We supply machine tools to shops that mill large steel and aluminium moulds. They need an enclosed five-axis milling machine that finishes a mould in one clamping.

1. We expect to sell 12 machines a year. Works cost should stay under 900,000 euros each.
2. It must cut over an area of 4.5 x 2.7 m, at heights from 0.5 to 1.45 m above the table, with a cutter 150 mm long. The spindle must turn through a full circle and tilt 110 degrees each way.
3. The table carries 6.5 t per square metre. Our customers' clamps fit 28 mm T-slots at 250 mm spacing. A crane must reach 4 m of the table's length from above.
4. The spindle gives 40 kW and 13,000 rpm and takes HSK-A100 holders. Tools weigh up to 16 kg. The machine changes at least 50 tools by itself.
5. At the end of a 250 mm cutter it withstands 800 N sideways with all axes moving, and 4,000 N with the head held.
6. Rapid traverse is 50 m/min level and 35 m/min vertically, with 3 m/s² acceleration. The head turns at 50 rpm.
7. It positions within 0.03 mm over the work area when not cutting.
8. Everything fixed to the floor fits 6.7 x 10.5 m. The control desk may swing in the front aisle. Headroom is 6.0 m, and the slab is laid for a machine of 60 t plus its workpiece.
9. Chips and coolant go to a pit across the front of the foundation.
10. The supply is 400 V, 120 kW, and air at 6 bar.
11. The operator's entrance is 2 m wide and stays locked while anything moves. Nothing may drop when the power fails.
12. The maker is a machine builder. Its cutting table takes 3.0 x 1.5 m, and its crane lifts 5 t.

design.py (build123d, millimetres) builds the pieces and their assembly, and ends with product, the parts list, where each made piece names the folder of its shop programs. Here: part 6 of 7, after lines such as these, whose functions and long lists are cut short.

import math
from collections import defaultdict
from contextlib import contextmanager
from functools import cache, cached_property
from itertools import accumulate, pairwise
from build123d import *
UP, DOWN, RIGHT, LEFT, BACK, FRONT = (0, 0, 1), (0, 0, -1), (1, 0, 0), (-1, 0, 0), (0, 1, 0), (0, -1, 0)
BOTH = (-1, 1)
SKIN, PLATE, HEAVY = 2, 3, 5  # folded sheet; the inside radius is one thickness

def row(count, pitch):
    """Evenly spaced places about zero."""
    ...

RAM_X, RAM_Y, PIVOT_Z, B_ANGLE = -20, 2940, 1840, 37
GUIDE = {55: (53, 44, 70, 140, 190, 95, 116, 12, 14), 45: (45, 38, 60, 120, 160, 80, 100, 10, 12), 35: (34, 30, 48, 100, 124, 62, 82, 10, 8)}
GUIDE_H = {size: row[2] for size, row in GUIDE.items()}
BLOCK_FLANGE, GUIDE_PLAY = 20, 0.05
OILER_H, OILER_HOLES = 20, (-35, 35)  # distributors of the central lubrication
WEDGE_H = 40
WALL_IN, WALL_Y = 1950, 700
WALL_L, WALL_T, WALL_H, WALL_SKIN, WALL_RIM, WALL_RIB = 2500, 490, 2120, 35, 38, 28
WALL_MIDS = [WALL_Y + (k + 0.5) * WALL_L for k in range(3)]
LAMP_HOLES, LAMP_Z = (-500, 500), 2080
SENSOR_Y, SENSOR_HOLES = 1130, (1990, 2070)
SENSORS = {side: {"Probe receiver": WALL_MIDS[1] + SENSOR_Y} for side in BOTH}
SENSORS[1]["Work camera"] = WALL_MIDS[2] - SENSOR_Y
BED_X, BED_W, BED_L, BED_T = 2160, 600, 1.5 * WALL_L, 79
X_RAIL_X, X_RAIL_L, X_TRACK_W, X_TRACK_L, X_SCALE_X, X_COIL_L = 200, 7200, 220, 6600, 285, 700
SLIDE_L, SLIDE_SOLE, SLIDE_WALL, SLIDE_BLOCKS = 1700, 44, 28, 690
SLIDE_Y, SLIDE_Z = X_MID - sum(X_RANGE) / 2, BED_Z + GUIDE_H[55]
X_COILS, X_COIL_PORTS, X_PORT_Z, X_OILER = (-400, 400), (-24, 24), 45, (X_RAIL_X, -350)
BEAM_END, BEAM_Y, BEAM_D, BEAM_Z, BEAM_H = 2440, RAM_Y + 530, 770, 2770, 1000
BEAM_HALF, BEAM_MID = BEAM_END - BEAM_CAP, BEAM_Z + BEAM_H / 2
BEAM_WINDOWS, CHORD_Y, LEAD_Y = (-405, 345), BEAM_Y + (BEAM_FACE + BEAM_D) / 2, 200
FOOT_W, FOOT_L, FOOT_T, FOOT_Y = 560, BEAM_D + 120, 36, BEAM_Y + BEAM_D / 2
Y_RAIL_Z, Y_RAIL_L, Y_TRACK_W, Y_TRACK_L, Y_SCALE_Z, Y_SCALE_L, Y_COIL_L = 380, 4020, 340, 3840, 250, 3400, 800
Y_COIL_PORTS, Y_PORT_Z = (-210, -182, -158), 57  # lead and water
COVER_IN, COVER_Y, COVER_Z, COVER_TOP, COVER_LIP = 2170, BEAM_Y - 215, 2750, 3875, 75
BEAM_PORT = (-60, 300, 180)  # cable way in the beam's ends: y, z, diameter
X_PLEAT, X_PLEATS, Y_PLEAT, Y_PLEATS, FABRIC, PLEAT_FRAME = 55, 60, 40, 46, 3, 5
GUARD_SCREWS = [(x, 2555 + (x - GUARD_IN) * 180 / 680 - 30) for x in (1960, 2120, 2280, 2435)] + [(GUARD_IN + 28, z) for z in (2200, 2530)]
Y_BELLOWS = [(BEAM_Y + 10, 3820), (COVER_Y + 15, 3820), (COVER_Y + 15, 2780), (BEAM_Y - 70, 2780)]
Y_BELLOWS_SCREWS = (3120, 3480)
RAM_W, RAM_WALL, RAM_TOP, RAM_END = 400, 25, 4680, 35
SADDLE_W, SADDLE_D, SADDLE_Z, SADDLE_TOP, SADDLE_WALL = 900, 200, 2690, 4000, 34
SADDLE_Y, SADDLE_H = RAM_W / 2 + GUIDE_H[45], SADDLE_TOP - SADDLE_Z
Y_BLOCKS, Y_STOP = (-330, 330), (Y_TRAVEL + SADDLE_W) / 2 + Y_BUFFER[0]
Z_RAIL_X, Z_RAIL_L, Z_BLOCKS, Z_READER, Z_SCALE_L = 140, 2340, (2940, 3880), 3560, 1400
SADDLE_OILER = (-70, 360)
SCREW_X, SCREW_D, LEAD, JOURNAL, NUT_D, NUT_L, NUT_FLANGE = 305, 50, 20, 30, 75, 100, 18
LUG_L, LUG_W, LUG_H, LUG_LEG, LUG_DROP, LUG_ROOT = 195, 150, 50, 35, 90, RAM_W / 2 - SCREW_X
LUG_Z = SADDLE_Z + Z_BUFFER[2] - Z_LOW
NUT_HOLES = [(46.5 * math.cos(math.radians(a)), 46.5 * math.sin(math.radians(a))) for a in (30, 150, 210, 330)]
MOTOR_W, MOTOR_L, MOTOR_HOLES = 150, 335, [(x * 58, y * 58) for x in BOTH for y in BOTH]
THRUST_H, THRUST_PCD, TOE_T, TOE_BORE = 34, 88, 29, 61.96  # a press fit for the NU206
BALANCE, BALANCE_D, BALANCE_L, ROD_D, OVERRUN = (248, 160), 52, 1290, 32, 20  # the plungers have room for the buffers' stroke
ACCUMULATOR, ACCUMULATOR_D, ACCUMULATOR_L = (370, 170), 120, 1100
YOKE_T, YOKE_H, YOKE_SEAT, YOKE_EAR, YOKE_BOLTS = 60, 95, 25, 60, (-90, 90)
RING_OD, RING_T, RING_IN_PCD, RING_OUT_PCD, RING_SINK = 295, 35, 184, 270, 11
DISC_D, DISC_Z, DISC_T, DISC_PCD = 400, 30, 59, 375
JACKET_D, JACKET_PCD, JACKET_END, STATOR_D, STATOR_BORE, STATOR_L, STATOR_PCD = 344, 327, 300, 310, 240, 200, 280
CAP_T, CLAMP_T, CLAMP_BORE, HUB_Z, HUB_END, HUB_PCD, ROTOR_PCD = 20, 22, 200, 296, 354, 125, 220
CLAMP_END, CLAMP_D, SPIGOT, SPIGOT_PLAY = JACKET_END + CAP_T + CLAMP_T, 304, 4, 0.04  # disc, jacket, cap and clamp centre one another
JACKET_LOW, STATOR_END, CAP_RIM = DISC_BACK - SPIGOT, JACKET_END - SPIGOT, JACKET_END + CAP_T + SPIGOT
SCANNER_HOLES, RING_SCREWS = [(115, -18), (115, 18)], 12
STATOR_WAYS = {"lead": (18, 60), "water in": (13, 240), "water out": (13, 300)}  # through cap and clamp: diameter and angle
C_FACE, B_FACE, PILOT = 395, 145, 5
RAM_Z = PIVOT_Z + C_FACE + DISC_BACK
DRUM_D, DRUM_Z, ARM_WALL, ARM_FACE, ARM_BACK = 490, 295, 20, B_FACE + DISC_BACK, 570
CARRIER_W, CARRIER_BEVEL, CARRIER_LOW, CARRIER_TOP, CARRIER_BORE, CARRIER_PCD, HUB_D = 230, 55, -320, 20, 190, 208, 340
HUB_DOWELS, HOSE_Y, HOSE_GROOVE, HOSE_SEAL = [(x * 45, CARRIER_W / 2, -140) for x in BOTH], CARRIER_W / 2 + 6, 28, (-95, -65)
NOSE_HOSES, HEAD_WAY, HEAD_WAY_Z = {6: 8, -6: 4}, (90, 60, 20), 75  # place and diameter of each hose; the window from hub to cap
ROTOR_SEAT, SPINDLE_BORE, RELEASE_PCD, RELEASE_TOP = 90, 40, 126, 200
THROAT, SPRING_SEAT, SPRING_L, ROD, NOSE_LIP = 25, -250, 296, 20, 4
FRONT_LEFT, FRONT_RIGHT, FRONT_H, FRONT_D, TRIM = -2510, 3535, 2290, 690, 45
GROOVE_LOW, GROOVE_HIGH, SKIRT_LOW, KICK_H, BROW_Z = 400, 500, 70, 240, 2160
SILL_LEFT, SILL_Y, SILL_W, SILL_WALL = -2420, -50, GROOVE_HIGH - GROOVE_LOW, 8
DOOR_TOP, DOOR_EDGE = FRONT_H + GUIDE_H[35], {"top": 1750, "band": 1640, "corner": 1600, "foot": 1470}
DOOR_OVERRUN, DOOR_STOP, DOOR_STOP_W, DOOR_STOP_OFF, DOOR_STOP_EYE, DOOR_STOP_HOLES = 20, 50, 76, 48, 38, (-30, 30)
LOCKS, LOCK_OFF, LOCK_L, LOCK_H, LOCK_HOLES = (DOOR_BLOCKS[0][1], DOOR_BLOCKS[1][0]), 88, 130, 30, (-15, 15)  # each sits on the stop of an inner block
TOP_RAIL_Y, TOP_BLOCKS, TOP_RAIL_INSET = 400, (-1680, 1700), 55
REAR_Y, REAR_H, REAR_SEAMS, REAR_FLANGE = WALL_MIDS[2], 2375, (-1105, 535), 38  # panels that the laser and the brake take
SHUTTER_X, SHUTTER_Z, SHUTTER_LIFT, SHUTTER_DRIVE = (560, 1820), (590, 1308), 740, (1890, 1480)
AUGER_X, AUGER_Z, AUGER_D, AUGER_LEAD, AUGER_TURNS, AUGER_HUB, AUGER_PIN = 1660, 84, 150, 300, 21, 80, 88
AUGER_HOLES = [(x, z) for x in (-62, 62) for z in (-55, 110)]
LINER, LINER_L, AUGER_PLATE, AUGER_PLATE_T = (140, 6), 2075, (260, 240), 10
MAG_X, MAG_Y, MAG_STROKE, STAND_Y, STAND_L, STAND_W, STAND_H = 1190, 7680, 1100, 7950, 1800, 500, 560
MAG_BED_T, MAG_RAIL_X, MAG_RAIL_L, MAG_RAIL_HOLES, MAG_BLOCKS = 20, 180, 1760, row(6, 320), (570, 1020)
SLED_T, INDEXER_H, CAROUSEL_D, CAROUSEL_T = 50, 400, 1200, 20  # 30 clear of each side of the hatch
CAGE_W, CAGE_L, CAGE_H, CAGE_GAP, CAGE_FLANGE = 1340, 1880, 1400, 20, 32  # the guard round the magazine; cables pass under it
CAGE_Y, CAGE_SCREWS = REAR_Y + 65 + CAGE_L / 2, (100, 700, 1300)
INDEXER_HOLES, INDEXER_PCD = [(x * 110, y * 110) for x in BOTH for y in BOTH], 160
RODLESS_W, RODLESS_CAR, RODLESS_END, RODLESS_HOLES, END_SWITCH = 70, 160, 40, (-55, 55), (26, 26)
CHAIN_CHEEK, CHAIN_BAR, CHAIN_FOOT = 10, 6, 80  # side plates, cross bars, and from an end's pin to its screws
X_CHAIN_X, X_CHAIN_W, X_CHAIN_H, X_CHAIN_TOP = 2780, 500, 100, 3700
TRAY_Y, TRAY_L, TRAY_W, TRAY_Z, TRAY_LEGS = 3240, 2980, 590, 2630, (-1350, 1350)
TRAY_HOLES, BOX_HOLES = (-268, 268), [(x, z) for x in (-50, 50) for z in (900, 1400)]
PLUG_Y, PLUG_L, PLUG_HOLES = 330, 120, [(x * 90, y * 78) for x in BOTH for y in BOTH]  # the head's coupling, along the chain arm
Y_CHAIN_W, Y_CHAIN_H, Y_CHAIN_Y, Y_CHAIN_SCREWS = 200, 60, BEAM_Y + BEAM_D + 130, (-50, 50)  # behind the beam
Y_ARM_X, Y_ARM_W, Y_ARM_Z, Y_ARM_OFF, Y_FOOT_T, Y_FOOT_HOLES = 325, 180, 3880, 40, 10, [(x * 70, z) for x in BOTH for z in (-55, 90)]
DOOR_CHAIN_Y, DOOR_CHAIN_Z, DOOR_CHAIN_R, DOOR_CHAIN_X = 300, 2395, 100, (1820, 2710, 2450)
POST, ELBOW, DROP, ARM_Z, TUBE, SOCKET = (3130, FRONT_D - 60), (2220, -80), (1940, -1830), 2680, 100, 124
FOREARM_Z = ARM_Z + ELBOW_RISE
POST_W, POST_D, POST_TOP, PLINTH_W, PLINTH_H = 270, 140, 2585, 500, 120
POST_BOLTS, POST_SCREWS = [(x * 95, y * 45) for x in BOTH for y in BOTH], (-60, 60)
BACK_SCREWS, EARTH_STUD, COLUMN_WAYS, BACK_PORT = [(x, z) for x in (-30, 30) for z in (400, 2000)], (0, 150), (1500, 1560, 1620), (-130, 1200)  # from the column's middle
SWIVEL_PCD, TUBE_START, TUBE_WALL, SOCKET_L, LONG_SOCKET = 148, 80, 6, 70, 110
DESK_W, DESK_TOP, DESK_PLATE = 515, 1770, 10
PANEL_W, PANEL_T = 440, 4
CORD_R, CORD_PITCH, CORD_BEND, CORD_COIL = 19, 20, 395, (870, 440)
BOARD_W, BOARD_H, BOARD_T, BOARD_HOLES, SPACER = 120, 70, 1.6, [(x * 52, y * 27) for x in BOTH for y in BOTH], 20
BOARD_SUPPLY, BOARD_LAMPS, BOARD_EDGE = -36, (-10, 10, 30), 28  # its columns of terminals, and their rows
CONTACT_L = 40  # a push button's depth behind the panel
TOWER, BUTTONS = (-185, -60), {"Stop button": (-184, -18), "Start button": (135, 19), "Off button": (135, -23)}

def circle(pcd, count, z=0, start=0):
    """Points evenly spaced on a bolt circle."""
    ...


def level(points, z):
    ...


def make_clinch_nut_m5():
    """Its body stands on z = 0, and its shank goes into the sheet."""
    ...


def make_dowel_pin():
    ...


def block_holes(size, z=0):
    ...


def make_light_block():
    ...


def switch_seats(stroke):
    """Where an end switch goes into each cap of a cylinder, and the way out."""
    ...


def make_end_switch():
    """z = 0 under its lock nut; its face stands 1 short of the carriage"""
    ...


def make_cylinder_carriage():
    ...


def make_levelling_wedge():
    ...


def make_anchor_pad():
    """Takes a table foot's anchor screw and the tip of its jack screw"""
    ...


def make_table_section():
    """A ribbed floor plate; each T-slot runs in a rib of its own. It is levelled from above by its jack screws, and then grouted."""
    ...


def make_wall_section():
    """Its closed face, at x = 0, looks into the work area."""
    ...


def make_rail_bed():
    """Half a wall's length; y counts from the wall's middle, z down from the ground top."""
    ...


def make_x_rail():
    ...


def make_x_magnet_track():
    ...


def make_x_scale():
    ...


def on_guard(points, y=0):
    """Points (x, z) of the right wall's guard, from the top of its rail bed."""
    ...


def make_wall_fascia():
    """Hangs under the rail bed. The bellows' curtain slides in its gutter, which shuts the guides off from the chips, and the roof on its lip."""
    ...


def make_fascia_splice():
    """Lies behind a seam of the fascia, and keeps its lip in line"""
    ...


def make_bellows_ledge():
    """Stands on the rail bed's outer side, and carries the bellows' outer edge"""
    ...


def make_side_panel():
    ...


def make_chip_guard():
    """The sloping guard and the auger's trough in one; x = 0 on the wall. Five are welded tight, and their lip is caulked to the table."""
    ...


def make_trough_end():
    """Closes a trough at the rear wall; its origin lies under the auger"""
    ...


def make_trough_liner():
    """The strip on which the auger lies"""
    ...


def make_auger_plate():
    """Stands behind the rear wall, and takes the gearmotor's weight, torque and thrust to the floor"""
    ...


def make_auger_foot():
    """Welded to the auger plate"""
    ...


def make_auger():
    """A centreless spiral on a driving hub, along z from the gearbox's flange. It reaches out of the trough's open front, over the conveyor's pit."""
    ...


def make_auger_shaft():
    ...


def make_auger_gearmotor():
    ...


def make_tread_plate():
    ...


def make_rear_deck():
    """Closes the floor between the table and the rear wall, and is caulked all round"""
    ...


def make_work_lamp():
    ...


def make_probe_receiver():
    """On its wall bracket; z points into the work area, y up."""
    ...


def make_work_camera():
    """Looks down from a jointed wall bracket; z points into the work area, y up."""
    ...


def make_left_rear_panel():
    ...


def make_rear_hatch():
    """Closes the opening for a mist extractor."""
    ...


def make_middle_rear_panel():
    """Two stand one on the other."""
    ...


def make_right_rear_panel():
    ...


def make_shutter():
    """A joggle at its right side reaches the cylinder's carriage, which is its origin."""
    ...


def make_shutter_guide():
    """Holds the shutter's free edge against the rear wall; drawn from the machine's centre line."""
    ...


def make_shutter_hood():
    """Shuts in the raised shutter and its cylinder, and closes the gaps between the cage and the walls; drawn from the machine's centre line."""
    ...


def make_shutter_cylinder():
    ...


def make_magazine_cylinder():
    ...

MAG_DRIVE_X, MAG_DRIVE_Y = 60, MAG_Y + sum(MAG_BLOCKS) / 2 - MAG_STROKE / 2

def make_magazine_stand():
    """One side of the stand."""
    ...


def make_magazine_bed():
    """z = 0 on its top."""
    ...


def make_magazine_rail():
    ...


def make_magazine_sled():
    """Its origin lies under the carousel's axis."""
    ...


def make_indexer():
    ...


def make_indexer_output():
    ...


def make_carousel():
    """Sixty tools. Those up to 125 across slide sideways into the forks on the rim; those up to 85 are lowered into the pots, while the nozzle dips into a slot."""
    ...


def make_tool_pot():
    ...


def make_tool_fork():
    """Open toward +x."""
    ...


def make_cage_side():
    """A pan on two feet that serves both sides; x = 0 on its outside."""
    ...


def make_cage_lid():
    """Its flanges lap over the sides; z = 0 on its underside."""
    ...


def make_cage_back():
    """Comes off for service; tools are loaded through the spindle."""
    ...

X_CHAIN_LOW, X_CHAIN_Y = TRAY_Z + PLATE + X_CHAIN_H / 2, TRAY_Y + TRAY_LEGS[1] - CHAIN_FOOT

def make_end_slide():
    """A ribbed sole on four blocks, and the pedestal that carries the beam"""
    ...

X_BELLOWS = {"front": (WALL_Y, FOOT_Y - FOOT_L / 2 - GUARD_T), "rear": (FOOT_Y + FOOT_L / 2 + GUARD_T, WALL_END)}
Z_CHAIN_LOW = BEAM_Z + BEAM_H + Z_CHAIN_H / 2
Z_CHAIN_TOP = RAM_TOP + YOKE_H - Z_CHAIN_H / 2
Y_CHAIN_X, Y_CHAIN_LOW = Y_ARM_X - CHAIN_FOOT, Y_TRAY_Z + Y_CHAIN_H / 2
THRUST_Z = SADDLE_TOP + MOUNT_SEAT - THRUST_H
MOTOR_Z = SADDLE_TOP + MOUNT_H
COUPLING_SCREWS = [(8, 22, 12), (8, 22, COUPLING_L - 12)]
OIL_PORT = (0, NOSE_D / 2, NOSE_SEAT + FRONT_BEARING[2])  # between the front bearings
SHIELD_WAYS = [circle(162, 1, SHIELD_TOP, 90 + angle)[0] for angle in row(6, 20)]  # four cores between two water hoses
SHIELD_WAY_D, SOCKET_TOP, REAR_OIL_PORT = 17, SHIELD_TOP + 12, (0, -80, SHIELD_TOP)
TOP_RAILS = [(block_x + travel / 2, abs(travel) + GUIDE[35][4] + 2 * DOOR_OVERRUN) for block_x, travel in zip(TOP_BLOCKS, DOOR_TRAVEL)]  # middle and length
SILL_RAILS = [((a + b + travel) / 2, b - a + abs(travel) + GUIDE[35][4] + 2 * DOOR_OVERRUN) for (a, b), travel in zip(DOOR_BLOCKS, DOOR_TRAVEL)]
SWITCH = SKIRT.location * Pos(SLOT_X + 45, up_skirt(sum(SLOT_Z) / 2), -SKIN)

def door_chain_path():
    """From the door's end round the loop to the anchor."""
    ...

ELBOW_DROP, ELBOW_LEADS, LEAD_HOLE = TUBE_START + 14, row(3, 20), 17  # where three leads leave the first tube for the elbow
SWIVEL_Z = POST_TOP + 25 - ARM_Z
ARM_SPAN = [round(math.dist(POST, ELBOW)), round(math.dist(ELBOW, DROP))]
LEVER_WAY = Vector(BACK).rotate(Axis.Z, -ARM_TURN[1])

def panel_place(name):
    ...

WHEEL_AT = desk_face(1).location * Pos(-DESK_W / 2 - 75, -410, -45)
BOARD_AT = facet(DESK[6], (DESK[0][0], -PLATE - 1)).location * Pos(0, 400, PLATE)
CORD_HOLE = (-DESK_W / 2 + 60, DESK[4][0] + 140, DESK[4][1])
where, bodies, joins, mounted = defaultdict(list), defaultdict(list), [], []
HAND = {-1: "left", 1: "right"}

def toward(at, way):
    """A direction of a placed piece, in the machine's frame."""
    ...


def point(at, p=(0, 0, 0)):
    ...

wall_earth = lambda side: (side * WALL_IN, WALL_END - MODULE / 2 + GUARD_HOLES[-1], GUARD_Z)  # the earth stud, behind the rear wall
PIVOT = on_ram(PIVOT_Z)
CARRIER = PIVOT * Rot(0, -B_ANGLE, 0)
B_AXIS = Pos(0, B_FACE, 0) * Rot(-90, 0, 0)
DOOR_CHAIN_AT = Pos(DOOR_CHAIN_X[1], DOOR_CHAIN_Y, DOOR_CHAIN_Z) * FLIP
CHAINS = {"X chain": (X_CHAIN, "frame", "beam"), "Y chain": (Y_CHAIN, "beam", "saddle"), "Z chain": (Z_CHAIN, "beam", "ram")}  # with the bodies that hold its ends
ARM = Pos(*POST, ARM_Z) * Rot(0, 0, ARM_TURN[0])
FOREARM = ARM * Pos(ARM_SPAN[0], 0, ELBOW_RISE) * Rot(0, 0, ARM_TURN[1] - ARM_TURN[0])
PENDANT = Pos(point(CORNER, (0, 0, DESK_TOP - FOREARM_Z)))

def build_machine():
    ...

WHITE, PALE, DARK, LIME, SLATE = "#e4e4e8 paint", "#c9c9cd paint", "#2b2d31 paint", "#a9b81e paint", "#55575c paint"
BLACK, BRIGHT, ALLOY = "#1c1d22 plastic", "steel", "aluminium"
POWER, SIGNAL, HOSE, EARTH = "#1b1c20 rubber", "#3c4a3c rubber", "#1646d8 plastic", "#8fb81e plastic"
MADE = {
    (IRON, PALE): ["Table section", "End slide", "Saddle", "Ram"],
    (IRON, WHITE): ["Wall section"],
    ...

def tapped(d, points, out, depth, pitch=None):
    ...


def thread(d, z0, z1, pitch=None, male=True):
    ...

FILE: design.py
def bought_units():
    """What is sold as one unit, with its parts: finish, kilograms and threads of each."""
    carriage = tapped(8, [(x, 0, GUIDE_H[35]) for x in RODLESS_HOLES], UP, 16)
    caps = lambda stroke: [hole for mouth, out in switch_seats(stroke) for hole in tapped(12, [mouth], out, RODLESS_END, 1)]
    rail = lambda size, length: (BRIGHT, {55: 14.5, 45: 10.4, 35: 6.3}[size] * length / 1000)
    units = {
        "levelling wedge 140 x 200, M20": {"Levelling wedge": (SLATE, 7, tapped(20, [(0, 0, WEDGE_H)], UP, WEDGE_H))},
        "foundation pad 140 x 140, M20": {"Anchor pad": (SLATE, 6, tapped(20, [(0, 0, WEDGE_H)], UP, WEDGE_H))},
        "roller rail size 55 x 7200": {"X rail": rail(55, X_RAIL_L)},
        "roller rail size 55 x 4020": {"Y rail": rail(55, Y_RAIL_L)},
        "roller rail size 45 x 2340": {"Z rail": rail(45, Z_RAIL_L)},
        "profile rail size 35, magazine": {"Magazine rail": rail(35, MAG_RAIL_L)},
        "roller guide block size 55": {"Roller block": (BRIGHT, 5.4)},
        "roller guide block size 45": {"Ram block": (BRIGHT, 3.2)},
        "ball guide block size 35": {"Light block": (BRIGHT, 1.5, tapped(10, block_holes(35, GUIDE_H[35]), UP, BLOCK_FLANGE))},
        "spring-applied rail brake size 55, air released, 7 kN": {"Rail clamp": (ALLOY, 5.5)},
        "linear motor 220 wide, water-cooled, 600 V, each coil 5 kN rated, 13.8 kN peak": {"X magnet track": ("stainless steel", 190), "X coil": (BLACK, 45)},
        "linear motor 340 wide, water-cooled, 600 V, 9 kN rated, 20.7 kN peak": {"Y magnet track": ("stainless steel", 180), "Y coil": (BLACK, 80)},
        "sealed absolute optical scale 6600": {"X scale": (ALLOY, 14)},
        "sealed absolute optical scale 3400": {"Y scale": (ALLOY, 7)},
        "sealed absolute optical scale 1400": {"Z scale": (ALLOY, 2.2)},
        "scale reading head 5 V": {"Scale reader": (SLATE, 0.25)},
        "hydraulic safety buffer 64, stud M20, stroke 100, 12 kJ": {"End buffer": ("blackened steel", 3.6, thread(20, 0, -25))},
        "hydraulic safety buffer 64, stud M20, stroke 50, 6 kJ": {"Saddle buffer": ("blackened steel", 2.6, thread(20, 0, -25))},
        "polyurethane buffer pad 140 x 30 x 30 on a steel base": {"Ram buffer": (BLACK, 0.22)},
        "hydraulic shock absorber M14 with stop collar, stroke 15, 35 J": {"Door buffer": ("blackened steel", 0.1, thread(14, 0, DOOR_STOP))},
        "metering distributor for central oil lubrication": {"Oil distributor": (ALLOY, 0.2)},
        "piston accumulator 7.5 l, 250 bar, with safety block and hose-burst valve": {"Accumulator": (SLATE, 42, thread(20, 0, -24))},
        "ball screw 50 x 20": {"Ball screw": (BRIGHT, 20, thread(SCREW_D, 0, SADDLE_Z - THRUST_Z, LEAD) + thread(JOURNAL, THRUST_H, THRUST_H + 21, 1.5)),
                               "Ball nut": (BRIGHT, 2.4, thread(SCREW_D, -NUT_FLANGE, NUT_L - NUT_FLANGE, LEAD, False) + tapped(10, level(NUT_HOLES, 0), UP, NUT_FLANGE))},
        "flanged 60 degree thrust ball bearing 30 x 110 x 34": {"Thrust bearing outer": (BRIGHT, 1.5), "Thrust bearing inner": (BRIGHT, 0.45)},
        "cylindrical roller bearing NU206 C3": {"Toe bearing outer": (BRIGHT, 0.12), "Toe bearing inner": (BRIGHT, 0.08)},
        "precision lock nut M30 x 1.5": {"Lock nut": ("blackened steel", 0.16, thread(JOURNAL, 0, 20, 1.5, False))},
        "bellows coupling with clamping hubs 25/32, 150 N m": {"Coupling": (ALLOY, 0.5, tapped(6, [(-1, y, z) for _, y, z in COUPLING_SCREWS], RIGHT, 19))},
        "servomotor 600 V, 36 N m rated, 105 N m peak, with 24 V spring brake and absolute encoder": {"Z motor": ("#3a3d45 paint", 22), "Z motor shaft": (BRIGHT, 7)},
        "hydraulic plunger cylinder 32 x 1220, 7.7 kN at 95 bar": {"Balance cylinder": (SLATE, 8.5, thread(20, 0, -24)), "Balance rod": ("chrome", 8, tapped(12, [(0, 0, 0)], UP, 30))},
        "bolted crossed roller bearing 160 x 295 x 35": {"Roller ring outer": (BRIGHT, 6.5), "Roller ring inner": (BRIGHT, 4.9, tapped(10, circle(RING_IN_PCD, RING_SCREWS, DISC_Z), DOWN, RING_T))},
        "V-ring seal 296, rubber FKM": {"Face seal": ("black rubber", 0.05)},
        "frameless torque motor 310 x 200 with closed water jacket, 600 V, 1050 N m rated, 1740 N m peak": {
            "Torque stator": (BRIGHT, 39, tapped(8, circle(STATOR_PCD, RING_SCREWS, STATOR_END, 15), UP, 20)), "Torque rotor": (BRIGHT, 30, tapped(8, circle(ROTOR_PCD, RING_SCREWS, HUB_Z), UP, 20))},
        "spring-applied rotary brake 200, oil released, 4000 N m": {"Rotary clamp": ("blackened steel", 6.8, tapped(5, [(s * x, y, CLAMP_END) for s in BOTH for x, y in SCANNER_HOLES], UP, 14))},
        "absolute angle encoder scale drum 160 x 190": {"Encoder ring": ("stainless steel", 0.75)},
        "absolute angle encoder scanning head 5 V, with battery-backed turn counter": {"Encoder scanner": (SLATE, 0.06)},
        "hybrid spindle bearing 7020 with oil-air groove": {"Front bearing outer": (BRIGHT, 0.6), "Front bearing inner": (BRIGHT, 0.5)},
        "hybrid cylindrical roller bearing N1014 with oil-air groove, radial clearance 0.04 to 0.05": {"Rear bearing outer": (BRIGHT, 0.3), "Rear bearing inner": (BRIGHT, 0.22)},
        "frameless spindle motor 190 x 280 with closed water jacket, 600 V, 45 kW": {"Spindle stator": ("copper", 27), "Spindle rotor": (BRIGHT, 12.5)},
        "toothed encoder wheel 70 x 84": {"Spindle encoder": (BRIGHT, 0.38)},
        "HSK-A100 collet clamp with drawbar": {"Drawbar": ("blackened steel", 1.1, thread(ROD, 40, 80, 1.5)), "Gripper segment": ("blackened steel", 0.1)},
        "disc spring stack 40 x 20.4, 15 kN": {"Spring stack": ("blackened steel", 2)},
        "clamping lock nut M20 x 1.5": {"Drawbar nut": ("blackened steel", 0.21, thread(ROD, SPRING_SEAT + SPRING_L, 76, 1.5, False))},
        "tool release unit with sensors and rotary union, 24 V": {"Release unit": (ALLOY, 5.5, tapped(6, circle(60, 2, RELEASE_TOP), UP, 16))},
        "hardened dowel pin 10 m6 x 30, steel, ISO 8734": {"Dowel pin": ("ground steel", 0.0185)},
        "hardened dowel pin 20 m6 x 40, steel, ISO 8734": {"Frame pin": ("ground steel", 0.098)},
        "rubber hose entry seal 28 x 13.5": {"Hose seal": ("black rubber", 0.008)},
        "HSK-A100 magazine pot with key and spring plungers": {"Tool pot": (BLACK, 0.11)},
        "HSK-A100 magazine fork with key and spring plungers": {"Tool fork": (BLACK, 0.08)},
        "HSK-A100 shrink chuck with 12 mm end mill": {"Tool": (BRIGHT, 3)},
        "coolant nozzle with side inlet, stud M8": {"Coolant nozzle": ("blackened steel", 0.08, thread(8, 0, 10))},
        "chip spiral 150 x 300 x 6300": {"Auger": ("blackened steel", 33, tapped(12, [(-20, 0, AUGER_PIN)], RIGHT, 20))},
        "worm gear motor 400 V, 0.37 kW, 20 rpm": {"Auger gearmotor": (SLATE, 22, tapped(8, level(AUGER_HOLES, 0), UP, 20)), "Auger shaft": (BRIGHT, 2.4)},
        "rodless air cylinder 32 x 740, cushioned, with spring-applied brake, all ports at one end": {"Shutter cylinder": (ALLOY, 3.6, caps(SHUTTER_LIFT)), "Shutter carriage": (SLATE, 0.8, carriage)},
        "rodless air cylinder 40 x 1100, cushioned, with spring-applied brake, all ports at one end": {"Magazine cylinder": (ALLOY, 5, caps(MAG_STROKE)), "Magazine carriage": (SLATE, 0.8, carriage)},
        "inductive proximity switch M12 x 1, 24 V": {"End switch": ("nickel", 0.03, thread(12, 0, 1 - RODLESS_END, 1))},
        "servo indexer with brake, 600 V, 300 N m": {"Indexer": (SLATE, 62), "Indexer output": (BRIGHT, 18, tapped(12, circle(INDEXER_PCD, 4, INDEXER_H), UP, 28))},
        "sealed LED machine lamp 24 V 40 W": {"Work lamp": ("white plastic", 3)},
        "touch probe receiver 24 V on bracket": {"Probe receiver": (SLATE, 1.5)},
        "sealed work-area camera 24 V 6 W on bracket": {"Work camera": (DARK, 2.2)},
        "rubber grommet for a 40 mm hole, 40 x 32, 2 mm panel": {"Grommet": ("black rubber", 0.007)},
        "filter grille 165 x 125": {"Vent filter": (BLACK, 0.08)},
        "diffuse light switch 24 V, range 100": {"Door switch": ("#c0281e plastic", 0.06)},
        "solenoid guard lock 24 V, two channels, 2.6 kN, with escape release": {"Door lock": ("#c0281e plastic", 0.45)},
        "flat actuator for a guard lock": {"Lock tongue": ("stainless steel", 0.11)},
        "connector box 400 V 250 A": {"Connector box": (PALE, 24)},
        "energy chain link 500 x 100, pitch 130": {"X chain link": (BLACK, 1.1)},
        "coupling manifold for water, oil and air": {"Fluid manifold": (ALLOY, 22)},
        "plug and drip-free coupling plate, 600 V and 250 bar": {"Head coupling": (ALLOY, 4.5)},
        "energy chain link 200 x 60, pitch 130": {"Y chain link": (BLACK, 0.4)},
        "energy chain link 550 x 85, pitch 90": {"Z chain link": (BLACK, 0.7)},
        **{f"{axis} energy chain, {end} end bracket": {f"{axis} chain {end} end": (BLACK, 0.8)} for axis in "XYZ" for end in ("fixed", "moving")},
        "energy chain 64 x 30": {"Door chain": (BLACK, 1.3)},
        "folding roof of coated fabric": {"Roof": ("light grey fabric", 45)},
        "pendant arm top joint with friction brake, 5 kN m": {"Post swivel base": (WHITE, 5.5, tapped(12, level(POST_BOLTS, SWIVEL_Z - 25), DOWN, 20)), "Post swivel head": (WHITE, 5)},
        "pendant arm elbow joint with friction brake, 3 kN m": {"Elbow base": (WHITE, 3.2), "Elbow head": (WHITE, 5)},
        "pendant arm corner coupling": {"Arm corner": (WHITE, 6)},
        "pendant swivel coupling with friction brake": {"Pendant swivel base": (WHITE, 1.3, tapped(8, circle(SWIVEL_PCD, 4, 0, 45), DOWN, 14)), 
                                                        "Pendant swivel head": (WHITE, 2.2, tapped(8, [LEVER_WAY * 70 + Vector(UP) * 32], LEVER_WAY, 30))},
        "control computer with 19 inch screen, 24 V 60 W": {"Screen unit": ("#9a9ca3 paint", 7), "Display": ("#cfe2ee plastic", 0.4)},
        "machine operating panel 24 V": {"Machine panel": ("#9a9ca3 paint", 1.6, tapped(22, level(BUTTONS.values(), PANEL_T), UP, 14)), "Machine keys": ("white plastic", 0.1)},
        "emergency stop button M22, two channels, 24 V": {"Stop button": ("#c0281e plastic", 0.05, thread(22, 0, -12))},
        "green push button M22, 24 V": {"Start button": ("#2fa84f plastic", 0.02, thread(22, 0, -12))},
        "red push button M22, 24 V": {"Off button": ("#b02428 plastic", 0.02, thread(22, 0, -12))},
        "control keyboard 5 V": {"Keyboard": ("#a9abb1 paint", 3), "Letter keys": ("#8b8d93 plastic", 0.15), "Axis keys": ("#e8792b plastic", 0.02), "Number keys": ("#3a3d45 plastic", 0.06)},
        "electronic handwheel with holding magnet and stop button, 12 V": {"Handwheel": ("#3a3d45 plastic", 0.7), "Handwheel keys": ("#e8792b plastic", 0.01),
                                                                          "Handwheel display": ("#cfe2ee plastic", 0.02), "Handwheel stop": ("#c0281e plastic", 0.03)},
        "hexagon spacer M5 x 20, steel": {"Board spacer": ("zinc steel", 0.006, thread(5, 0, SPACER, male=False))},
        "clamping lever M8 x 30": {"Clamp lever": (BLACK, 0.08, thread(8, 0, -30))},
        "tube handle end 30": {"Handle end": (BLACK, 0.15, tapped(8, [(0, 0, 0)], DOWN, 20))},
        "signal tower 24 V 6 W": {"Signal tower": ("#d8d8dc plastic", 0.5, thread(12, 0, -20))},
        "cord gland M12 with bend guard": {"Cord gland": (BLACK, 0.03, thread(12, 0, 18))},
    }
    for side, k in zip(HAND.values(), range(2)):
        hand, end = side.title(), 2 * k - 1
        length = COVER_IN - SADDLE_W / 2 - end * RAM_X
        frame = [(length * k, Y_BELLOWS[1][0] + Y_PLEAT / 2 - BEAM_Y, z - BEAM_MID) for z in Y_BELLOWS_SCREWS]
        units[f"profile rail size 35, {side} sill"] = {f"{hand} sill rail": rail(35, SILL_RAILS[k][1])}
        units[f"profile rail size 35, {side} top"] = {f"{hand} top rail": rail(35, TOP_RAILS[k][1])}
        units[f"safety pane of glass and polycarbonate, {side} door"] = {f"{hand} pane": ("clear", (27, 40)[k])}
        units[f"pleated fabric bellows, beam {side}"] = {f"{hand} bellows": ("#24252b fabric", 9, tapped(6, frame, (end, 0, 0), PLEAT_FRAME + 2))}
    for which, (y0, y1) in X_BELLOWS.items():
        frames = [hole for end in BOTH for hole in tapped(6, on_guard(GUARD_SCREWS, end * (y1 - y0) / 2), (0, end, 0), PLEAT_FRAME + 2)]
        units[f"pleated fabric bellows, wall {which}"] = {f"{which.title()} bellows": ("#24252b fabric", 16, frames)}
    return units


def piece_list():
    pieces = {name: {"folder": name.lower().replace(" ", "_"), "material": material, "finish": finish} for (material, finish), names in MADE.items() for name in names}
    for unit, parts in bought_units().items():
        for name, (finish, kilograms, *threads) in parts.items():
            pieces[name] = {"bought": unit, "finish": finish, "grams": round(1000 * kilograms, 1), **({"threads": threads[0]} if threads else {})}
            pieces[name].update({"material": stuff for stuff in ("glass", "fabric", "rubber", "rubber FKM") if stuff in unit})
    for pin in ("Dowel pin", "Frame pin"):
        pieces[pin]["material"] = "hardened steel, 60 HRC"
    standards = {"Screw": "ISO4762", "Button screw": "ISO7380", "Nut": "ISO4032", "Washer": "ISO7089", "Clinch nut": "CLINCH"}
    for name in where.keys() - pieces.keys():
        kind, size = name.rsplit(" ", 1)
        pieces[name] = {"bought": f"{standards[kind]} {size}"}
    return pieces


def cable(d, finish, *legs):
    """Each leg is a body and the corners on it, which are rounded to 3 d."""
    stations = [(body, *(corner if len(corner) == 2 else (corner, None))) for body, *corners in legs for corner in corners]
    spots_on_way, through = [Vector(p) for _, p, _ in stations], []
    for k, (body, _, heading) in enumerate(stations):
        here = spots_on_way[k]
        runs = [(sign, (spots_on_way[k + sign] - here) * sign) for sign in BOTH if 0 <= k + sign < len(stations)]
        for sign, run in [(0, Vector(heading))] if heading else runs:
            at = here + run.normalized() * sign * min(3 * d, 0.45 * run.length) * (len(runs) - 1)
            through.append([body, [round(v, 1) for v in at], [round(v, 3) for v in run.normalized()]])
    return {"d": d, "finish": finish, "through": through}


def in_chain(name, lane, layer=0):
    """The legs of a cable through an energy chain, from link to link."""
    chain, fixed, moving = CHAINS[name]
    station = lambda at, x: (point(at, (x, lane, layer)), toward(at, RIGHT))
    links = [(f"{name} {k}", station(at, chain.pitch / 2)) for k, at in enumerate(chain.places[:-1], 1)]
    return [(fixed, station(chain.place, -CHAIN_FOOT)), *links, (moving, station(chain.places[-1], CHAIN_FOOT))]


def coiled_cord():
    """The handwheel's cord: it hangs in a U from the handwheel to the gland under the desk."""
    start, end = Vector(point(PENDANT * WHEEL_AT, (0, -235, 22))), Vector(point(PENDANT * Pos(CORD_HOLE), (0, 0, -110)))
    a, b = Vector(start.X + 5, start.Y, CORD_BEND), Vector(end.X, end.Y, CORD_BEND)
    with BuildLine() as line:
        Line((a.X, a.Y, CORD_COIL[0]), a)
        ThreePointArc(a, (a + b) / 2 - Vector(UP) * (b - a).length / 2, b)
        Line(b, (b.X, b.Y, CORD_COIL[1]))
    axis, across = Wire(line.line.edges()), (b - a).normalized().cross(Vector(UP))
    count, turns = 4 * round(axis.length / CORD_PITCH), []
    for k in range(count + 1):
        ring = Plane(origin=axis @ (k / count), x_dir=across, z_dir=axis % (k / count)).location * Rot(0, 0, 90 * k)
        turns.append((point(ring, (CORD_R, 0, 0)), toward(ring, (0, 2 * math.pi * CORD_R, CORD_PITCH))))
    return cable(9, "black rubber", ("pendant", (start, DOWN), (start + Vector(5, 0, -220), DOWN), *turns, (end - Vector(UP) * 150, UP), (end, UP)))


def spread(k, count, radius):
    """Where the k-th of some lines lies in a round bundle."""
    return circle(2 * radius * math.sqrt((k + 0.5) / count), 1, 0, 137.5 * k)[0][:2]


BEAM_TOP, BOX_Y, MANIFOLD_Y = BEAM_Z + BEAM_H, TRAY_Y + TRAY_L / 2 + 35, TRAY_Y + TRAY_LEGS[1] - 100
OIL = "#d9c9a0 plastic"
out_of_beam = lambda u, v: (BEAM_HALF / 2 + BEAM_WINDOWS[0] + u, CHORD_Y + v, BEAM_TOP + 60)


def slide_lines(side):
    """What an end slide is fed with, from inside the beam on; its two cross hoses; and the oil lines to its blocks."""
    below = lambda x, y, z: (side * BED_X + x, SLIDE_Y + y, SLIDE_Z - z)
    coil, clamp, port, lane = X_COILS[1] - X_COIL_L / 2 - 15, X_RAIL_X - GUIDE[55][3] / 2, GUIDE_H[55] - X_PORT_Z, X_TRACK_W / 2 + 10
    reader = [(-side * x, y, 10) for x, y in ((lane, 0), (lane, 190), (X_SCALE_X, 190), (X_SCALE_X, 50))]
    ends = [(8, HOSE, [(side * 30, 0, 10), (side * clamp, 0, 10)]), (8, SIGNAL, [(-side * 30, 0, 10), *reader]),
            (6, OIL, [(0, 0, 8), (lane, -15, 20), (lane, X_OILER[1], 16), (X_OILER[0] - 20, X_OILER[1], 10)])]
    for end in BOTH:
        ends += [(d, finish, [(end * x * 0.6, end * 20, 5), (end * x, end * coil, port)]) for (d, finish), x in zip(((18, POWER), (16, HOSE)), X_COIL_PORTS)]
    lines = []
    for d, finish, way in ends:
        u, v, _ = way[0]
        x, y = side * BED_X + u, CHORD_Y - LEAD_Y + v
        lines.append((d, finish, [("beam", (x, y, BEAM_MID), (x, y, SLIDE_Z + 250), below(u, v, -100), *[below(*p) for p in way])]))
    local = [cable(16, HOSE, ("beam", below(75, -coil - 15, 35), below(75, coil + 15, 35))), cable(8, HOSE, ("beam", below(-clamp, -40, 10), below(clamp, -40, 10)))]
    nipple = SLIDE_BLOCKS - GUIDE[55][4] / 2
    for x in BOTH:
        for y in BOTH:
            across = [(lane, -28, 24), (-lane, -28, 24)] * (x < 0)
            way = [(X_OILER[0] - 20, X_OILER[1] + 20 * y + 8 * x, 14), (lane, X_OILER[1] + 20 * y + 8 * x, 24), *across, (x * lane, y * (nipple - 50), 24), (x * X_RAIL_X, y * (nipple - 30), 14), (x * X_RAIL_X, y * nipple, 14)]
            local.append(cable(4, OIL, ("beam", *[below(*p) for p in way])))
    return lines, local


def saddle_lines():
    """Out of the beam's back, through the Y chain, and along the saddle's arm; then the short lines that stay on the saddle."""
    at, deck = (lambda x, y, z: (RAM_X + x, RAM_Y + y, z)), SADDLE_Y + SADDLE_D
    gap = lambda x, z: [(x, deck + 13, BEAM_TOP + 60), (x, deck + 13, BEAM_MID + z)]
    front = lambda x, *ends: [(x, deck + 20, SADDLE_TOP + 40), (x, SADDLE_Y - 25, SADDLE_TOP + 40), *ends]
    socket, valve, oiler = MOTOR_Z + MOTOR_L - 90, SADDLE_Z + ACCUMULATOR_L + 60, (*SADDLE_OILER, SADDLE_TOP + OILER_H)
    motor = lambda s: [(s * 150, deck + 20, SADDLE_TOP + 60), (s * 150, deck - 60, MOTOR_Z + 100), (s * SCREW_X - 16, 230, socket), (s * SCREW_X - 16, MOTOR_W / 2 + 28, socket)]
    charge = lambda s: front(s * 204, (s * 204, SADDLE_Y - 25, SADDLE_TOP - 25), (s * ACCUMULATOR[0], SADDLE_Y - 25, SADDLE_TOP - 25), (s * ACCUMULATOR[0], ACCUMULATOR[1] + 15, valve))
    piston = lambda x, z: (x, deck + 16, BEAM_MID + z)
    ends = [(8, SIGNAL, [*gap(-120, Y_SCALE_Z), (-50, deck + 13, BEAM_MID + Y_SCALE_Z)]), (8, SIGNAL, front(40, (40, SADDLE_Y - 25, Z_READER + 150), (0, SADDLE_Y - 17, Z_READER + 50))),
            *[(d, finish, gap(x, Y_TRACK_W / 2 + 15)) for (d, finish), x in zip(((22, POWER), (16, HOSE), (16, HOSE)), Y_COIL_PORTS)],
            (16, POWER, motor(-1)), (16, POWER, motor(1)), (8, HOSE, charge(-1)), (8, HOSE, charge(1)), (8, HOSE, [*gap(205, Y_RAIL_Z + 41), piston(145, Y_RAIL_Z + 41)]),
            (6, OIL, [(oiler[0], deck + 20, oiler[2] - 10), (oiler[0], oiler[1] + 20, oiler[2] - 10)])]
    lines, edge = [], -76
    for d, finish, way in ends:
        lane, edge = edge + d / 2, edge + d + 2
        x, y, over = Y_ARM_X - lane, Y_CHAIN_Y + lane, Y_ARM_Z + 110
        window = BEAM_HALF / 2 + BEAM_WINDOWS[0] + lane
        inside = ("beam", (window, BEAM_Y + BEAM_D - 200, Y_CHAIN_LOW - 30), (window, y, Y_CHAIN_LOW - 30), (window - 200, y, Y_CHAIN_LOW))
        bight = [(RAM_X + Y_ARM_X + 170, y, Y_ARM_Z - Y_CHAIN_H / 2), (RAM_X + Y_ARM_X + 170, y, over), (RAM_X + x, y - 60, over)]
        along = [(x, Y_CHAIN_Y - RAM_Y - 300, Y_ARM_Z + HEAVY + d / 2), (x, deck + 230 + lane, Y_ARM_Z + HEAVY + d / 2), (x, deck + 110 + lane, over), (way[0][0], deck + 110 + lane, over)]
        lines.append((d, finish, [inside, *in_chain("Y chain", -lane), ("saddle", *bight, *[at(*p) for p in along + way])]))
    half = [(145, Y_RAIL_Z - 41), (205, Y_RAIL_Z - 41), (205, 230), (Y_COIL_L / 2 + 25, 230)]
    local = [(8, HOSE, [piston(x, z) for x, z in half + [(x, -z) for x, z in half[::-1]]])]
    for s in BOTH:
        local.append((22, HOSE, [(s * (ACCUMULATOR[0] - 30), ACCUMULATOR[1], valve - 25), (s * (BALANCE[0] + BALANCE_D / 2), BALANCE[1], valve - 25)]))
        for k, z in enumerate(Z_BLOCKS):
            x, top = s * (66 + 6 * k), z + GUIDE[45][4] / 2
            local.append((4, OIL, [oiler, (x, oiler[1] - 40, oiler[2] + 8), (x, SADDLE_Y - 8, oiler[2] + 8), (x, SADDLE_Y - 8, top + 25), (s * Z_RAIL_X, SADDLE_Y - 10, top + 25), (s * Z_RAIL_X, SADDLE_Y - 10, top)]))
        for z in (Y_RAIL_Z, -Y_RAIL_Z):
            x, rim = s * (SADDLE_W / 2 - 12), s * (Y_BLOCKS[1] + GUIDE[55][4] / 2)
            local.append((4, OIL, [oiler, (oiler[0], deck + 4, oiler[2] + 8), (oiler[0], deck + 4, BEAM_MID + Y_RAIL_Z + 90), (x, deck + 4, BEAM_MID + Y_RAIL_Z + 90), (x, deck + 12, BEAM_MID + z), (rim, deck + 12, BEAM_MID + z)]))
    return lines, [cable(d, finish, ("saddle", *[at(*p) for p in way])) for d, finish, way in local]


def head_lines():
    """Through the Z chain to the coupling on the ram; from there down the ram and through both hollow shafts. The water runs through the spindle, B and C in turn."""
    head, arm, tilted = (lambda *p: point(PIVOT, p)), (lambda *p: point(PIVOT * B_AXIS, p)), (lambda *p: point(CARRIER, p))
    port = {name: (*circle(STATOR_PCD, 1, 0, angle)[0][:2], HUB_END) for name, (_, angle) in STATOR_WAYS.items()}
    scanner, clamp = (SCANNER_HOLES[0][0], 0, CLAMP_END + 14), (0, -125, CLAMP_END)

    def into_arm(u, v, *ends):
        low, x, y = DRUM_Z + 48 - 0.4 * v, 1.6 * u, 192 + 0.3 * v
        return ("head", head(u, v, C_FACE + HUB_END), head(u, v, low), head(x, y, low), head(x, y, DRUM_Z - 55), head(x, 530, 205), *ends)

    def into_carrier(u, v, ends):
        return ("carrier", tilted(0.7 * ends[0][0], B_FACE + 2, math.copysign(20, ends[0][2])), *[tilted(*p) for p in ends])

    b_port = lambda x, y, z: [arm(x, y, 400), arm(x, y, z)]
    b_bore = lambda u, v: [arm(u, v, 400), arm(u, v, 80)]
    on_c = lambda x, y, z: lambda u, v: [("ram", head(x, y, C_FACE + CLAMP_END + 90), head(x, y, C_FACE + z))]
    on_b = lambda *p: lambda u, v: [into_arm(u, v, *b_port(*p))]
    on_carrier = lambda *ends: lambda u, v: [into_arm(u, v, *b_bore(u, v)), into_carrier(u, v, ends)]
    to_stator = [((0.55 * x, B_FACE, 72), (0.55 * x, 100, 72), (x, y, 85), (x, y, SOCKET_TOP)) for x, y, _ in SHIELD_WAYS]
    to_cap = lambda x, *ends: on_carrier((x, B_FACE, 95), (x, 85, 95), *ends)
    to_nose = lambda x, *ends: on_carrier((x, B_FACE - 5, -30), (x, HOSE_Y, -35), (x, HOSE_Y, OIL_PORT[2]), *ends)
    nozzle, front_oil = NOSE_HOSES
    leads = [(15, POWER, on_c(*port["lead"])), (8, SIGNAL, on_c(*scanner)), (15, POWER, on_b(*port["lead"])), (8, SIGNAL, on_b(*scanner)),
             *[(15, POWER, on_carrier(*way)) for way in to_stator[1:-1]], (8, SIGNAL, to_cap(-16, (-16, 51, 110)))]
    hoses = [(8, HOSE, on_c(*clamp)), (12, HOSE, on_c(*port["water out"])), (8, HOSE, on_b(*clamp)), (12, HOSE, on_carrier(*to_stator[0])),
             (8, HOSE, to_cap(16, (16, 51, 110))), (10, HOSE, to_cap(0, (0, 75, 175), (0, 45, 175))), (6, HOSE, to_cap(-28, (-50, 70, 130))),
             (NOSE_HOSES[nozzle], HOSE, to_nose(nozzle, (95, 70, OIL_PORT[2]), (CARRIER_PCD / 2, 7, CARRIER_LOW - 23))), (NOSE_HOSES[front_oil], HOSE, to_nose(front_oil, OIL_PORT)),
             (4, HOSE, to_cap(28, (80, 40, 95), (80, -40, 95), (*REAR_OIL_PORT[:2], 95), REAR_OIL_PORT)), (6, OIL, lambda u, v: [])]
    ends = [(*line, side * (21 + 24 * (k % 4)), 25 + 26 * (k // 4)) for side, group in zip(BOTH, (leads, hoses)) for k, line in enumerate(group)]
    lines, local, count = [], [], len(ends) + 2
    floor, plug_y = RAM_TOP + YOKE_H + HEAVY, RAM_Y + BALANCE[1] + PLUG_Y
    for k, (d, finish, way, across, up) in enumerate(ends):
        (u, v), lane = spread(k, count, 36), row(len(ends), 24)[k]
        x, y, z = RAM_X + u, RAM_Y + v, floor + up
        over = [(RAM_X + 190, CHORD_Y + lane, Z_CHAIN_TOP), (RAM_X + 190, CHORD_Y + lane, z + 90), (RAM_X + across, CHORD_Y + lane - 60, z + 90), (RAM_X + across, plug_y + 100, z), (RAM_X + across, plug_y + PLUG_L / 2, z)]
        lines.append((d, finish, [("beam", out_of_beam(15 * k - 140, 40), (450, CHORD_Y + lane, BEAM_TOP + 60), (300, CHORD_Y + lane, Z_CHAIN_LOW)), *in_chain("Z chain", -lane), ("ram", *over)]))
        down = [(RAM_X + across, plug_y - PLUG_L / 2, z), (RAM_X + 0.6 * across, RAM_Y + 150, z), (x, y, z), (x, y, RAM_Z + (1500 if finish == OIL else 520))]
        local.append(cable(d, finish, ("ram", *down), *way(u, v)))
    for side in BOTH:  # the last line feeds a metering valve on each ball nut
        local.append(cable(4, OIL, ("ram", down[-1], *[(RAM_X + side * x, RAM_Y, LUG_Z + LUG_H + 20) for x in (110, SCREW_X - NUT_D / 2)])))
    (u, v), (s, t) = spread(count - 2, count, 36), spread(count - 1, count, 36)
    twist = [(RAM_X + x, RAM_Y + y, RAM_Z + z) for x, y, z in ((-50, -85, 520), (-50, -85, 1200), (s, t, 1200), (s, t, 1100))]
    bridge = [(*p[:2], CLAMP_END + z) for p, z in zip([scanner, *circle(2 * scanner[0], 8)[:5], (-scanner[0], 0)], (14, 35, 35, 35, 35, 35, 14))]  # from one scanning head to the other
    return lines, [*local, cable(5, SIGNAL, ("ram", *[head(x, y, C_FACE + z) for x, y, z in bridge])), cable(5, SIGNAL, ("head", *[arm(*p) for p in bridge])),
                   cable(12, HOSE, ("head", *b_port(*port["water in"])[::-1], *b_bore(u, v)), into_carrier(u, v, to_stator[-1])),
                   cable(12, HOSE, ("ram", *on_c(*port["water in"])(s, t)[0][:0:-1], *twist), into_arm(s, t, *b_port(*port["water out"])))]


def gantry_cables():
    """Leads from the connector box and hoses from the manifold, through the X chain in three layers, into the beam, and on to the slides, the saddle and the head."""
    groups = [slide_lines(-1), slide_lines(1), saddle_lines(), head_lines()]
    lines, cables = [line for fed, _ in groups for line in fed], [hose for _, local in groups for hose in local]
    seats = sorted(((lane, layer) for lane in row(16, 28) for layer in row(3, 24)), key=lambda seat: abs(seat[0]))
    top = BOX_HOLES[1][1] - 25
    for k, (d, finish, legs) in enumerate(lines):
        wet = finish in (HOSE, OIL)
        (lane, layer), (u, v) = seats.pop(-wet), spread(11 * k % len(lines), len(lines), 76)
        x, y, z, turn_off = X_CHAIN_X - lane, FOOT_Y + BEAM_PORT[0] + v, BEAM_MID + BEAM_PORT[1] + u, legs[0][1][0]
        start = [(x, MANIFOLD_Y + layer, top), (x, MANIFOLD_Y + layer, top + 300), (x, BOX_Y + layer, top + 600)] if wet else [(x, BOX_Y + layer, top)]
        rise = ("frame", *start, (x, BOX_Y + layer, X_CHAIN_LOW + layer))
        inside = ("beam", (x, y, X_CHAIN_TOP - layer), (BEAM_END + 70, y, z), (turn_off, y, z))
        cables.append(cable(d, finish, rise, *in_chain("X chain", -lane, layer), inside, *legs))
    return cables

def floor_cables():
    """From the connector box along the floor and under the walls, to what stands still."""
    behind, eaves, slots = REAR_Y + 450, WEDGE_H + WALL_H - 12, iter(enumerate(row(26, 14)))

    def drop(wet=False):
        k, x = next(slots)
        x, low = X_CHAIN_X + x, BOX_HOLES[0][1] + 25
        aside_leg = [(x, MANIFOLD_Y, low), (x, MANIFOLD_Y - 60, 300), (X_CHAIN_X - 130, MANIFOLD_Y - 60, 20 + 2 * k), (X_CHAIN_X - 130, BOX_Y, 20 + 2 * k)]
        return k, x, [*(aside_leg if wet else [(x, BOX_Y, low)]), (x, BOX_Y + 80, 10)]

    def rearward(side, wet=False):
        k, x, way = drop(wet)
        y, far = behind + 15 * k, CAGE_Y + CAGE_L / 2 + 100 + 15 * k
        round_cage = [(x, far, 10), (-AUGER_X + 110 + 15 * k, far, 10), (-AUGER_X + 110 + 15 * k, y, 10)]
        return [*way, *(round_cage if side < 0 else [(x, y, 10)])], y

    def forward(x, z):
        k, _, way = drop()
        lane = X_CHAIN_X + 150 + 18 * k
        return [*way, (lane, BOX_Y + 80, 10), (lane, FRONT_D + 150, 10), (x, FRONT_D + 150, z)]

    def over_stand(x, y, end, z):
        """Round one end of the magazine's stand, and up between its rails."""
        edge = STAND_Y + end * (STAND_L / 2 + 20)
        return [(MAG_X + 400, y, 10), (MAG_X + 400, edge, 10), (x, edge, 10), (x, edge, z)]

    cables = []
    for side in BOTH:
        way, y = rearward(side)
        cables.append(cable(12, POWER, ("frame", *way, (side * AUGER_X, y, 10), (side * AUGER_X, y, AUGER_Z + 152), (side * AUGER_X, REAR_Y + SKIN + AUGER_PLATE_T + 300, AUGER_Z + 152))))
        way, y = rearward(side)
        x = side * (WALL_IN - 10)
        up = [*way, (x, y, 10), (x, y, eaves)]
        for end in [(mid + 470, LAMP_Z + 30) for mid in WALL_MIDS[:2]] + [(mid, SENSOR_HOLES[1] + 18) for mid in SENSORS[side].values()]:
            cables.append(cable(7, SIGNAL, ("frame", *up, (x, end[0] + 120, eaves), (x, *end))))
        (way, y), (_, stud, z) = rearward(side), wall_earth(side)
        cables.append(cable(12, EARTH, ("frame", *way, (x, y, 10), (x, y, z), (side * (WALL_IN - 6), stud - 6, z))))
    way, y = rearward(1)
    motor, x, midway = (MAG_X + 55, MAG_Y + 180, STAND_H + 215), MAG_X + STAND_W / 2 + 30, MAG_Y + 180 - MAG_STROKE / 2
    slack = [(x + 70, y, 10), (x + 70, midway, 10), (x, midway, 60), (x, midway, STAND_H + 110), (x + 150, midway + 250, STAND_H + 110)]
    cables.append(cable(14, POWER, ("frame", *way, *slack), ("sled", (x, *motor[1:]), motor)))
    for port in row(3, 11):  # out, back and brake
        (way, y), x = rearward(1, wet=True), SHUTTER_DRIVE[0] + port
        cables.append(cable(10, HOSE, ("frame", *way, (x, y, 10), (x, REAR_Y + 15, 10), (x, REAR_Y + 15, SHUTTER_DRIVE[1] - 490))))
        (way, y), x, cap = rearward(1, wet=True), MAG_X + MAG_DRIVE_X + 12 + port, MAG_DRIVE_Y - (MAG_STROKE + RODLESS_CAR) / 2 - RODLESS_END
        cables.append(cable(10, HOSE, ("frame", *way, *over_stand(x, y, -1, STAND_H + 20), (x, cap, STAND_H + 20))))
    for k, switch in enumerate(where["End switch"]):
        (way, y), tail, (u, v, w) = rearward(1), point(switch, (0, 0, 18)), point(switch, (0, 0, 40))
        x = WALL_IN - 16
        beside_it = [(x, y, 10), (x, REAR_Y + 48, 10), (x, REAR_Y + 48, w)] if k < 2 else over_stand(u, y, math.copysign(1, v - MAG_DRIVE_Y), w)
        cables.append(cable(5, SIGNAL, ("frame", *way, *beside_it, (u, v, w), tail)))
    stud = (POST[0] + EARTH_STUD[0], FRONT_D + SKIN + 4, EARTH_STUD[1])
    cables.append(cable(8, EARTH, ("frame", *forward(stud[0], stud[2]), stud)))
    grommet = lambda u, v: [*forward(POST[0] + BACK_PORT[0] + u, BACK_PORT[1] + v), (POST[0] + BACK_PORT[0] + u, 420, BACK_PORT[1] + v)]
    to_lock = ((4, 380), (4, GROOVE_HIGH + DOOR_STOP + LOCK_H / 2), ((LOCKS[1] - LOCKS[0]) / 2 - LOCK_OFF - LOCK_L, GROOVE_HIGH + DOOR_STOP + LOCK_H / 2))
    ends = [[point(SWITCH, (0, 0, z)) for z in (-60, 0)], *[[(sum(LOCKS) / 2 + side * x, SILL_Y, z) for x, z in to_lock] for side in BOTH]]
    for (u, v), z, end in zip(((-8, -7), (0, -11), (8, -7)), (350, 342, 334), ends):
        x = POST[0] + BACK_PORT[0] + u
        cables.append(cable(7, SIGNAL, ("frame", *grommet(u, v), (x, 420, z), (x, -70, z), (end[0][0], -70, z), *end)))
    behind_panel = lambda name, x, depth: [point(PENDANT * panel_place(name), (x, 0, -z)) for z in (depth + 45, depth)]
    terminal = lambda x, edge: [point(PENDANT * BOARD_AT, (x + 2.5, edge * y, SPACER + z)) for y, z in ((BOARD_H, 40), (BOARD_H / 2 + 15, 7), (BOARD_EDGE, 7))]
    contact = lambda name, off=0: [point(PENDANT * panel_place("machine") * Pos(off, 0), (*BUTTONS[name], z)) for z in (-120, PANEL_T - CONTACT_L)]
    leads = ((12, POWER, terminal(BOARD_SUPPLY, 1)), (7, SIGNAL, contact("Stop button", 4)), (12, SIGNAL, behind_panel("screen", ELBOW_LEADS[-1], 70)))
    for side, z, (d, finish, end) in zip(ELBOW_LEADS, COLUMN_WAYS, leads):
        through = lambda at, *points: [point(at * Pos(0, side), p) for p in points]
        cables.append(cable(d, finish, ("frame", *grommet(0.45 * side, 11 - 0.4 * abs(side)), (POST[0], 420, z), (*POST, z), (POST[0] + side, POST[1], z + 200), (POST[0] + side, POST[1], POST_TOP)),
                            ("arm", *through(ARM, (0, 0, 0), (ARM_SPAN[0] - ELBOW_DROP, 0, 0), (ARM_SPAN[0] - ELBOW_DROP, 0, SWIVEL_Z - 28), (ARM_SPAN[0], 0, SWIVEL_Z - 28))),
                            ("forearm", *through(FOREARM, (0, 0, 0), (ARM_SPAN[1], 0, 0), (ARM_SPAN[1], 0, DESK_TOP - FOREARM_Z + 60))),
                            ("pendant", point(PENDANT, (side, 0, -60)), *end)))
    cables += [cable(6, POWER, ("pendant", *terminal(BOARD_SUPPLY, -1)[::-1], *behind_panel(name, -100, depth))) for name, depth in (("screen", 70), ("machine", 50))]
    for x in BOARD_LAMPS:
        cables.append(cable(4, SIGNAL, ("pendant", *terminal(x, 1)[::-1], *behind_panel("screen", 80 + x, 70))))
        cables.append(cable(4, SIGNAL, ("pendant", *terminal(x, -1)[::-1], point(PENDANT, (*TOWER, -300)), point(PENDANT, (*TOWER, -20)))))
    for start in (PENDANT * Pos(CORD_HOLE) * Pos(0, 0, 18), PENDANT * panel_place("keyboard") * Pos(0, 150, -40), PENDANT * panel_place("machine") * Pos(-150, 0, -50)):
        cables.append(cable(6, SIGNAL, ("pendant", point(start), point(PENDANT, (-150, -170, -600)), *behind_panel("screen", -150, 70))))
    cables.append(cable(5, SIGNAL, ("pendant", point(PENDANT * Pos(CORD_HOLE), (0, 0, 18)), point(PENDANT, (-160, -170, -600)), *contact("Stop button", -4))))
    for name, (x, y) in list(BUTTONS.items())[1:]:
        cables.append(cable(5, SIGNAL, ("pendant", *contact(name)[::-1], *behind_panel("screen", x + y / 4, 70))))
    path = door_chain_path()
    in_small_chain = [(point(DOOR_CHAIN_AT, path @ (k / 16)), toward(DOOR_CHAIN_AT, path % (k / 16))) for k in range(17)]
    earth = cable(8, "black rubber", ("right door", (TOP_BLOCKS[1], DOOR_CHAIN_Y, DOOR_TOP + SKIN), (TOP_BLOCKS[1], DOOR_CHAIN_Y, DOOR_CHAIN_Z)), ("frame", *in_small_chain))
    return [*cables, earth, coiled_cord()]


def hinge(name, on, moves, at, axis, limits=None, **more):
    return {"name": name, "type": "hinge", "on": on, "moves": moves, "at": list(at), "axis": list(axis), **({"range": list(limits)} if limits else {}), **more}


def slide(name, on, moves, at, axis, limits, **more):
    return {**hinge(name, on, moves, at, axis, limits, **more), "type": "slide"}


def chain_joints():
    """Each link hangs on the next, from the moving end down; the first is pinned to the fixed end."""
    joints, loops = [], []
    for name, (chain, fixed, moving) in CHAINS.items():
        links, axis, most = [*[f"{name} {k + 1}" for k in range(chain.count)], moving], toward(chain.place, BACK), chain.turn + 3
        for k, bend in reversed(list(enumerate(chain.bends()))):
            least = -most if k < chain.knee + 3 else 0  # the level links lie against their carrier
            joints.append(hinge(links[k], links[k + 1], links[k], point(chain.places[k + 1]), axis, (round(least - bend, 2), round(most - bend, 2)), limp=True))
        loops.append({"between": [fixed, links[0]], "at": point(chain.place), "axis": axis})
    return joints, loops


def show(*moves):
    steps, now = [], defaultdict(float)
    rest = {name: chain.bends() for name, (chain, _, _) in CHAINS.items()}
    for seconds, goal in moves:
        start, count = dict(now), round(10 * seconds)
        for k in range(1, count + 1):
            share = (1 - math.cos(math.pi * k / count)) / 2
            now.update({joint: round(start.get(joint, 0) * (1 - share) + value * share, 1) for joint, value in goal.items()})
            move = dict(now)
            for name, shift in (("X chain", (-now["X"], 0)), ("Y chain", (-now["Y"], 0)), ("Z chain", (-now["Y"], now["Z"]))):
                move.update({f"{name} {j + 1}": round(b - a, 5) for j, (a, b) in enumerate(zip(rest[name], CHAINS[name][0].bends(shift)))})
            steps.append({"move": move, "seconds": 0.1, "steady": True})
    return steps


def drive(joint, fixed, moving, rated, peak, speed, brake=True):
    return {"joint": joint, "by": [fixed, moving], "rated": rated, "peak": peak, "speed": speed, "brake": brake}


def stop(joint, at, *between):
    return {"joint": joint, "at": at, "between": list(between)}


if __name__ == "__main__":
    build_machine()
    link_joints, link_loops = chain_joints()
    assembly = Compound(children=[
        *[at * make_anchor_pad() for at in where["Anchor pad"]],  # Anchor pad
        *[at * make_table_section() for at in where["Table section"]],  # Table section
        *[at * make_levelling_wedge() for at in where["Levelling wedge"]],  # Levelling wedge
        *[at * make_wall_section() for at in where["Wall section"]],  # Wall section
        *[at * make_rail_bed() for at in where["Rail bed"]],  # Rail bed
        *[at * make_dowel_pin() for at in where["Dowel pin"]],  # Dowel pin
        *[at * make_x_rail() for at in where["X rail"]],  # X rail
        *[at * make_x_magnet_track() for at in where["X magnet track"]],  # X magnet track
        *[at * make_x_scale() for at in where["X scale"]],  # X scale
        *[at * make_chip_guard() for at in where["Chip guard"]],  # Chip guard
        *[at * make_trough_liner() for at in where["Trough liner"]],  # Trough liner
        *[at * make_trough_end() for at in where["Trough end"]],  # Trough end
        *[at * make_wall_fascia() for at in where["Wall fascia"]],  # Wall fascia
        *[at * make_bellows_ledge() for at in where["Bellows ledge"]],  # Bellows ledge
        *[at * make_fascia_splice() for at in where["Fascia splice"]],  # Fascia splice
        *[at * make_work_lamp() for at in where["Work lamp"]],  # Work lamp
        *[at * make_probe_receiver() for at in where["Probe receiver"]],  # Probe receiver
        *[at * make_side_panel() for at in where["Side panel"]],  # Side panel
        *[at * make_work_camera() for at in where["Work camera"]],  # Work camera
        *[at * make_left_rear_panel() for at in where["Left rear panel"]],  # Left rear panel
        *[at * make_rear_hatch() for at in where["Rear hatch"]],  # Rear hatch
        *[at * make_right_rear_panel() for at in where["Right rear panel"]],  # Right rear panel
        *[at * make_middle_rear_panel() for at in where["Middle rear panel"]],  # Middle rear panel
        *[at * make_auger_foot() for at in where["Auger foot"]],  # Auger foot
        *[at * make_auger_plate() for at in where["Auger plate"]],  # Auger plate
        *[at * make_auger_gearmotor() for at in where["Auger gearmotor"]],  # Auger gearmotor
        *[at * make_auger_shaft() for at in where["Auger shaft"]],  # Auger shaft
        *[at * make_auger() for at in where["Auger"]],  # Auger
        *[at * make_shutter_cylinder() for at in where["Shutter cylinder"]],  # Shutter cylinder
        *[at * make_cylinder_carriage() for at in where["Shutter carriage"]],  # Shutter carriage
        *[at * make_end_switch() for at in where["End switch"]],  # End switch
        *[at * make_shutter() for at in where["Shutter"]],  # Shutter
        *[at * make_shutter_guide() for at in where["Shutter guide"]],  # Shutter guide
        *[at * make_tread_plate() for at in where["Tread plate"]],  # Tread plate
        *[at * make_rear_deck() for at in where["Rear deck"]],  # Rear deck
        *[at * make_magazine_bed() for at in where["Magazine bed"]],  # Magazine bed
        *[at * make_magazine_stand() for at in where["Magazine stand"]],  # Magazine stand
        *[at * make_magazine_rail() for at in where["Magazine rail"]],  # Magazine rail
        *[at * make_light_block() for at in where["Light block"]],  # Light block
        *[at * make_magazine_cylinder() for at in where["Magazine cylinder"]],  # Magazine cylinder
        *[at * make_cylinder_carriage() for at in where["Magazine carriage"]],  # Magazine carriage
        *[at * make_magazine_sled() for at in where["Magazine sled"]],  # Magazine sled
        *[at * make_indexer() for at in where["Indexer"]],  # Indexer
        *[at * make_indexer_output() for at in where["Indexer output"]],  # Indexer output
        *[at * make_carousel() for at in where["Carousel"]],  # Carousel
        *[at * make_tool_fork() for at in where["Tool fork"]],  # Tool fork
        *[at * make_tool_pot() for at in where["Tool pot"]],  # Tool pot
        *[at * make_cage_side() for at in where["Cage side"]],  # Cage side
        *[at * make_clinch_nut_m5() for at in where["Clinch nut M5"]],  # Clinch nut M5
        *[at * make_cage_lid() for at in where["Cage lid"]],  # Cage lid
        *[at * make_shutter_hood() for at in where["Shutter hood"]],  # Shutter hood
        *[at * make_cage_back() for at in where["Cage back"]],  # Cage back
        *[at * make_end_slide() for at in where["End slide"]],  # End slide
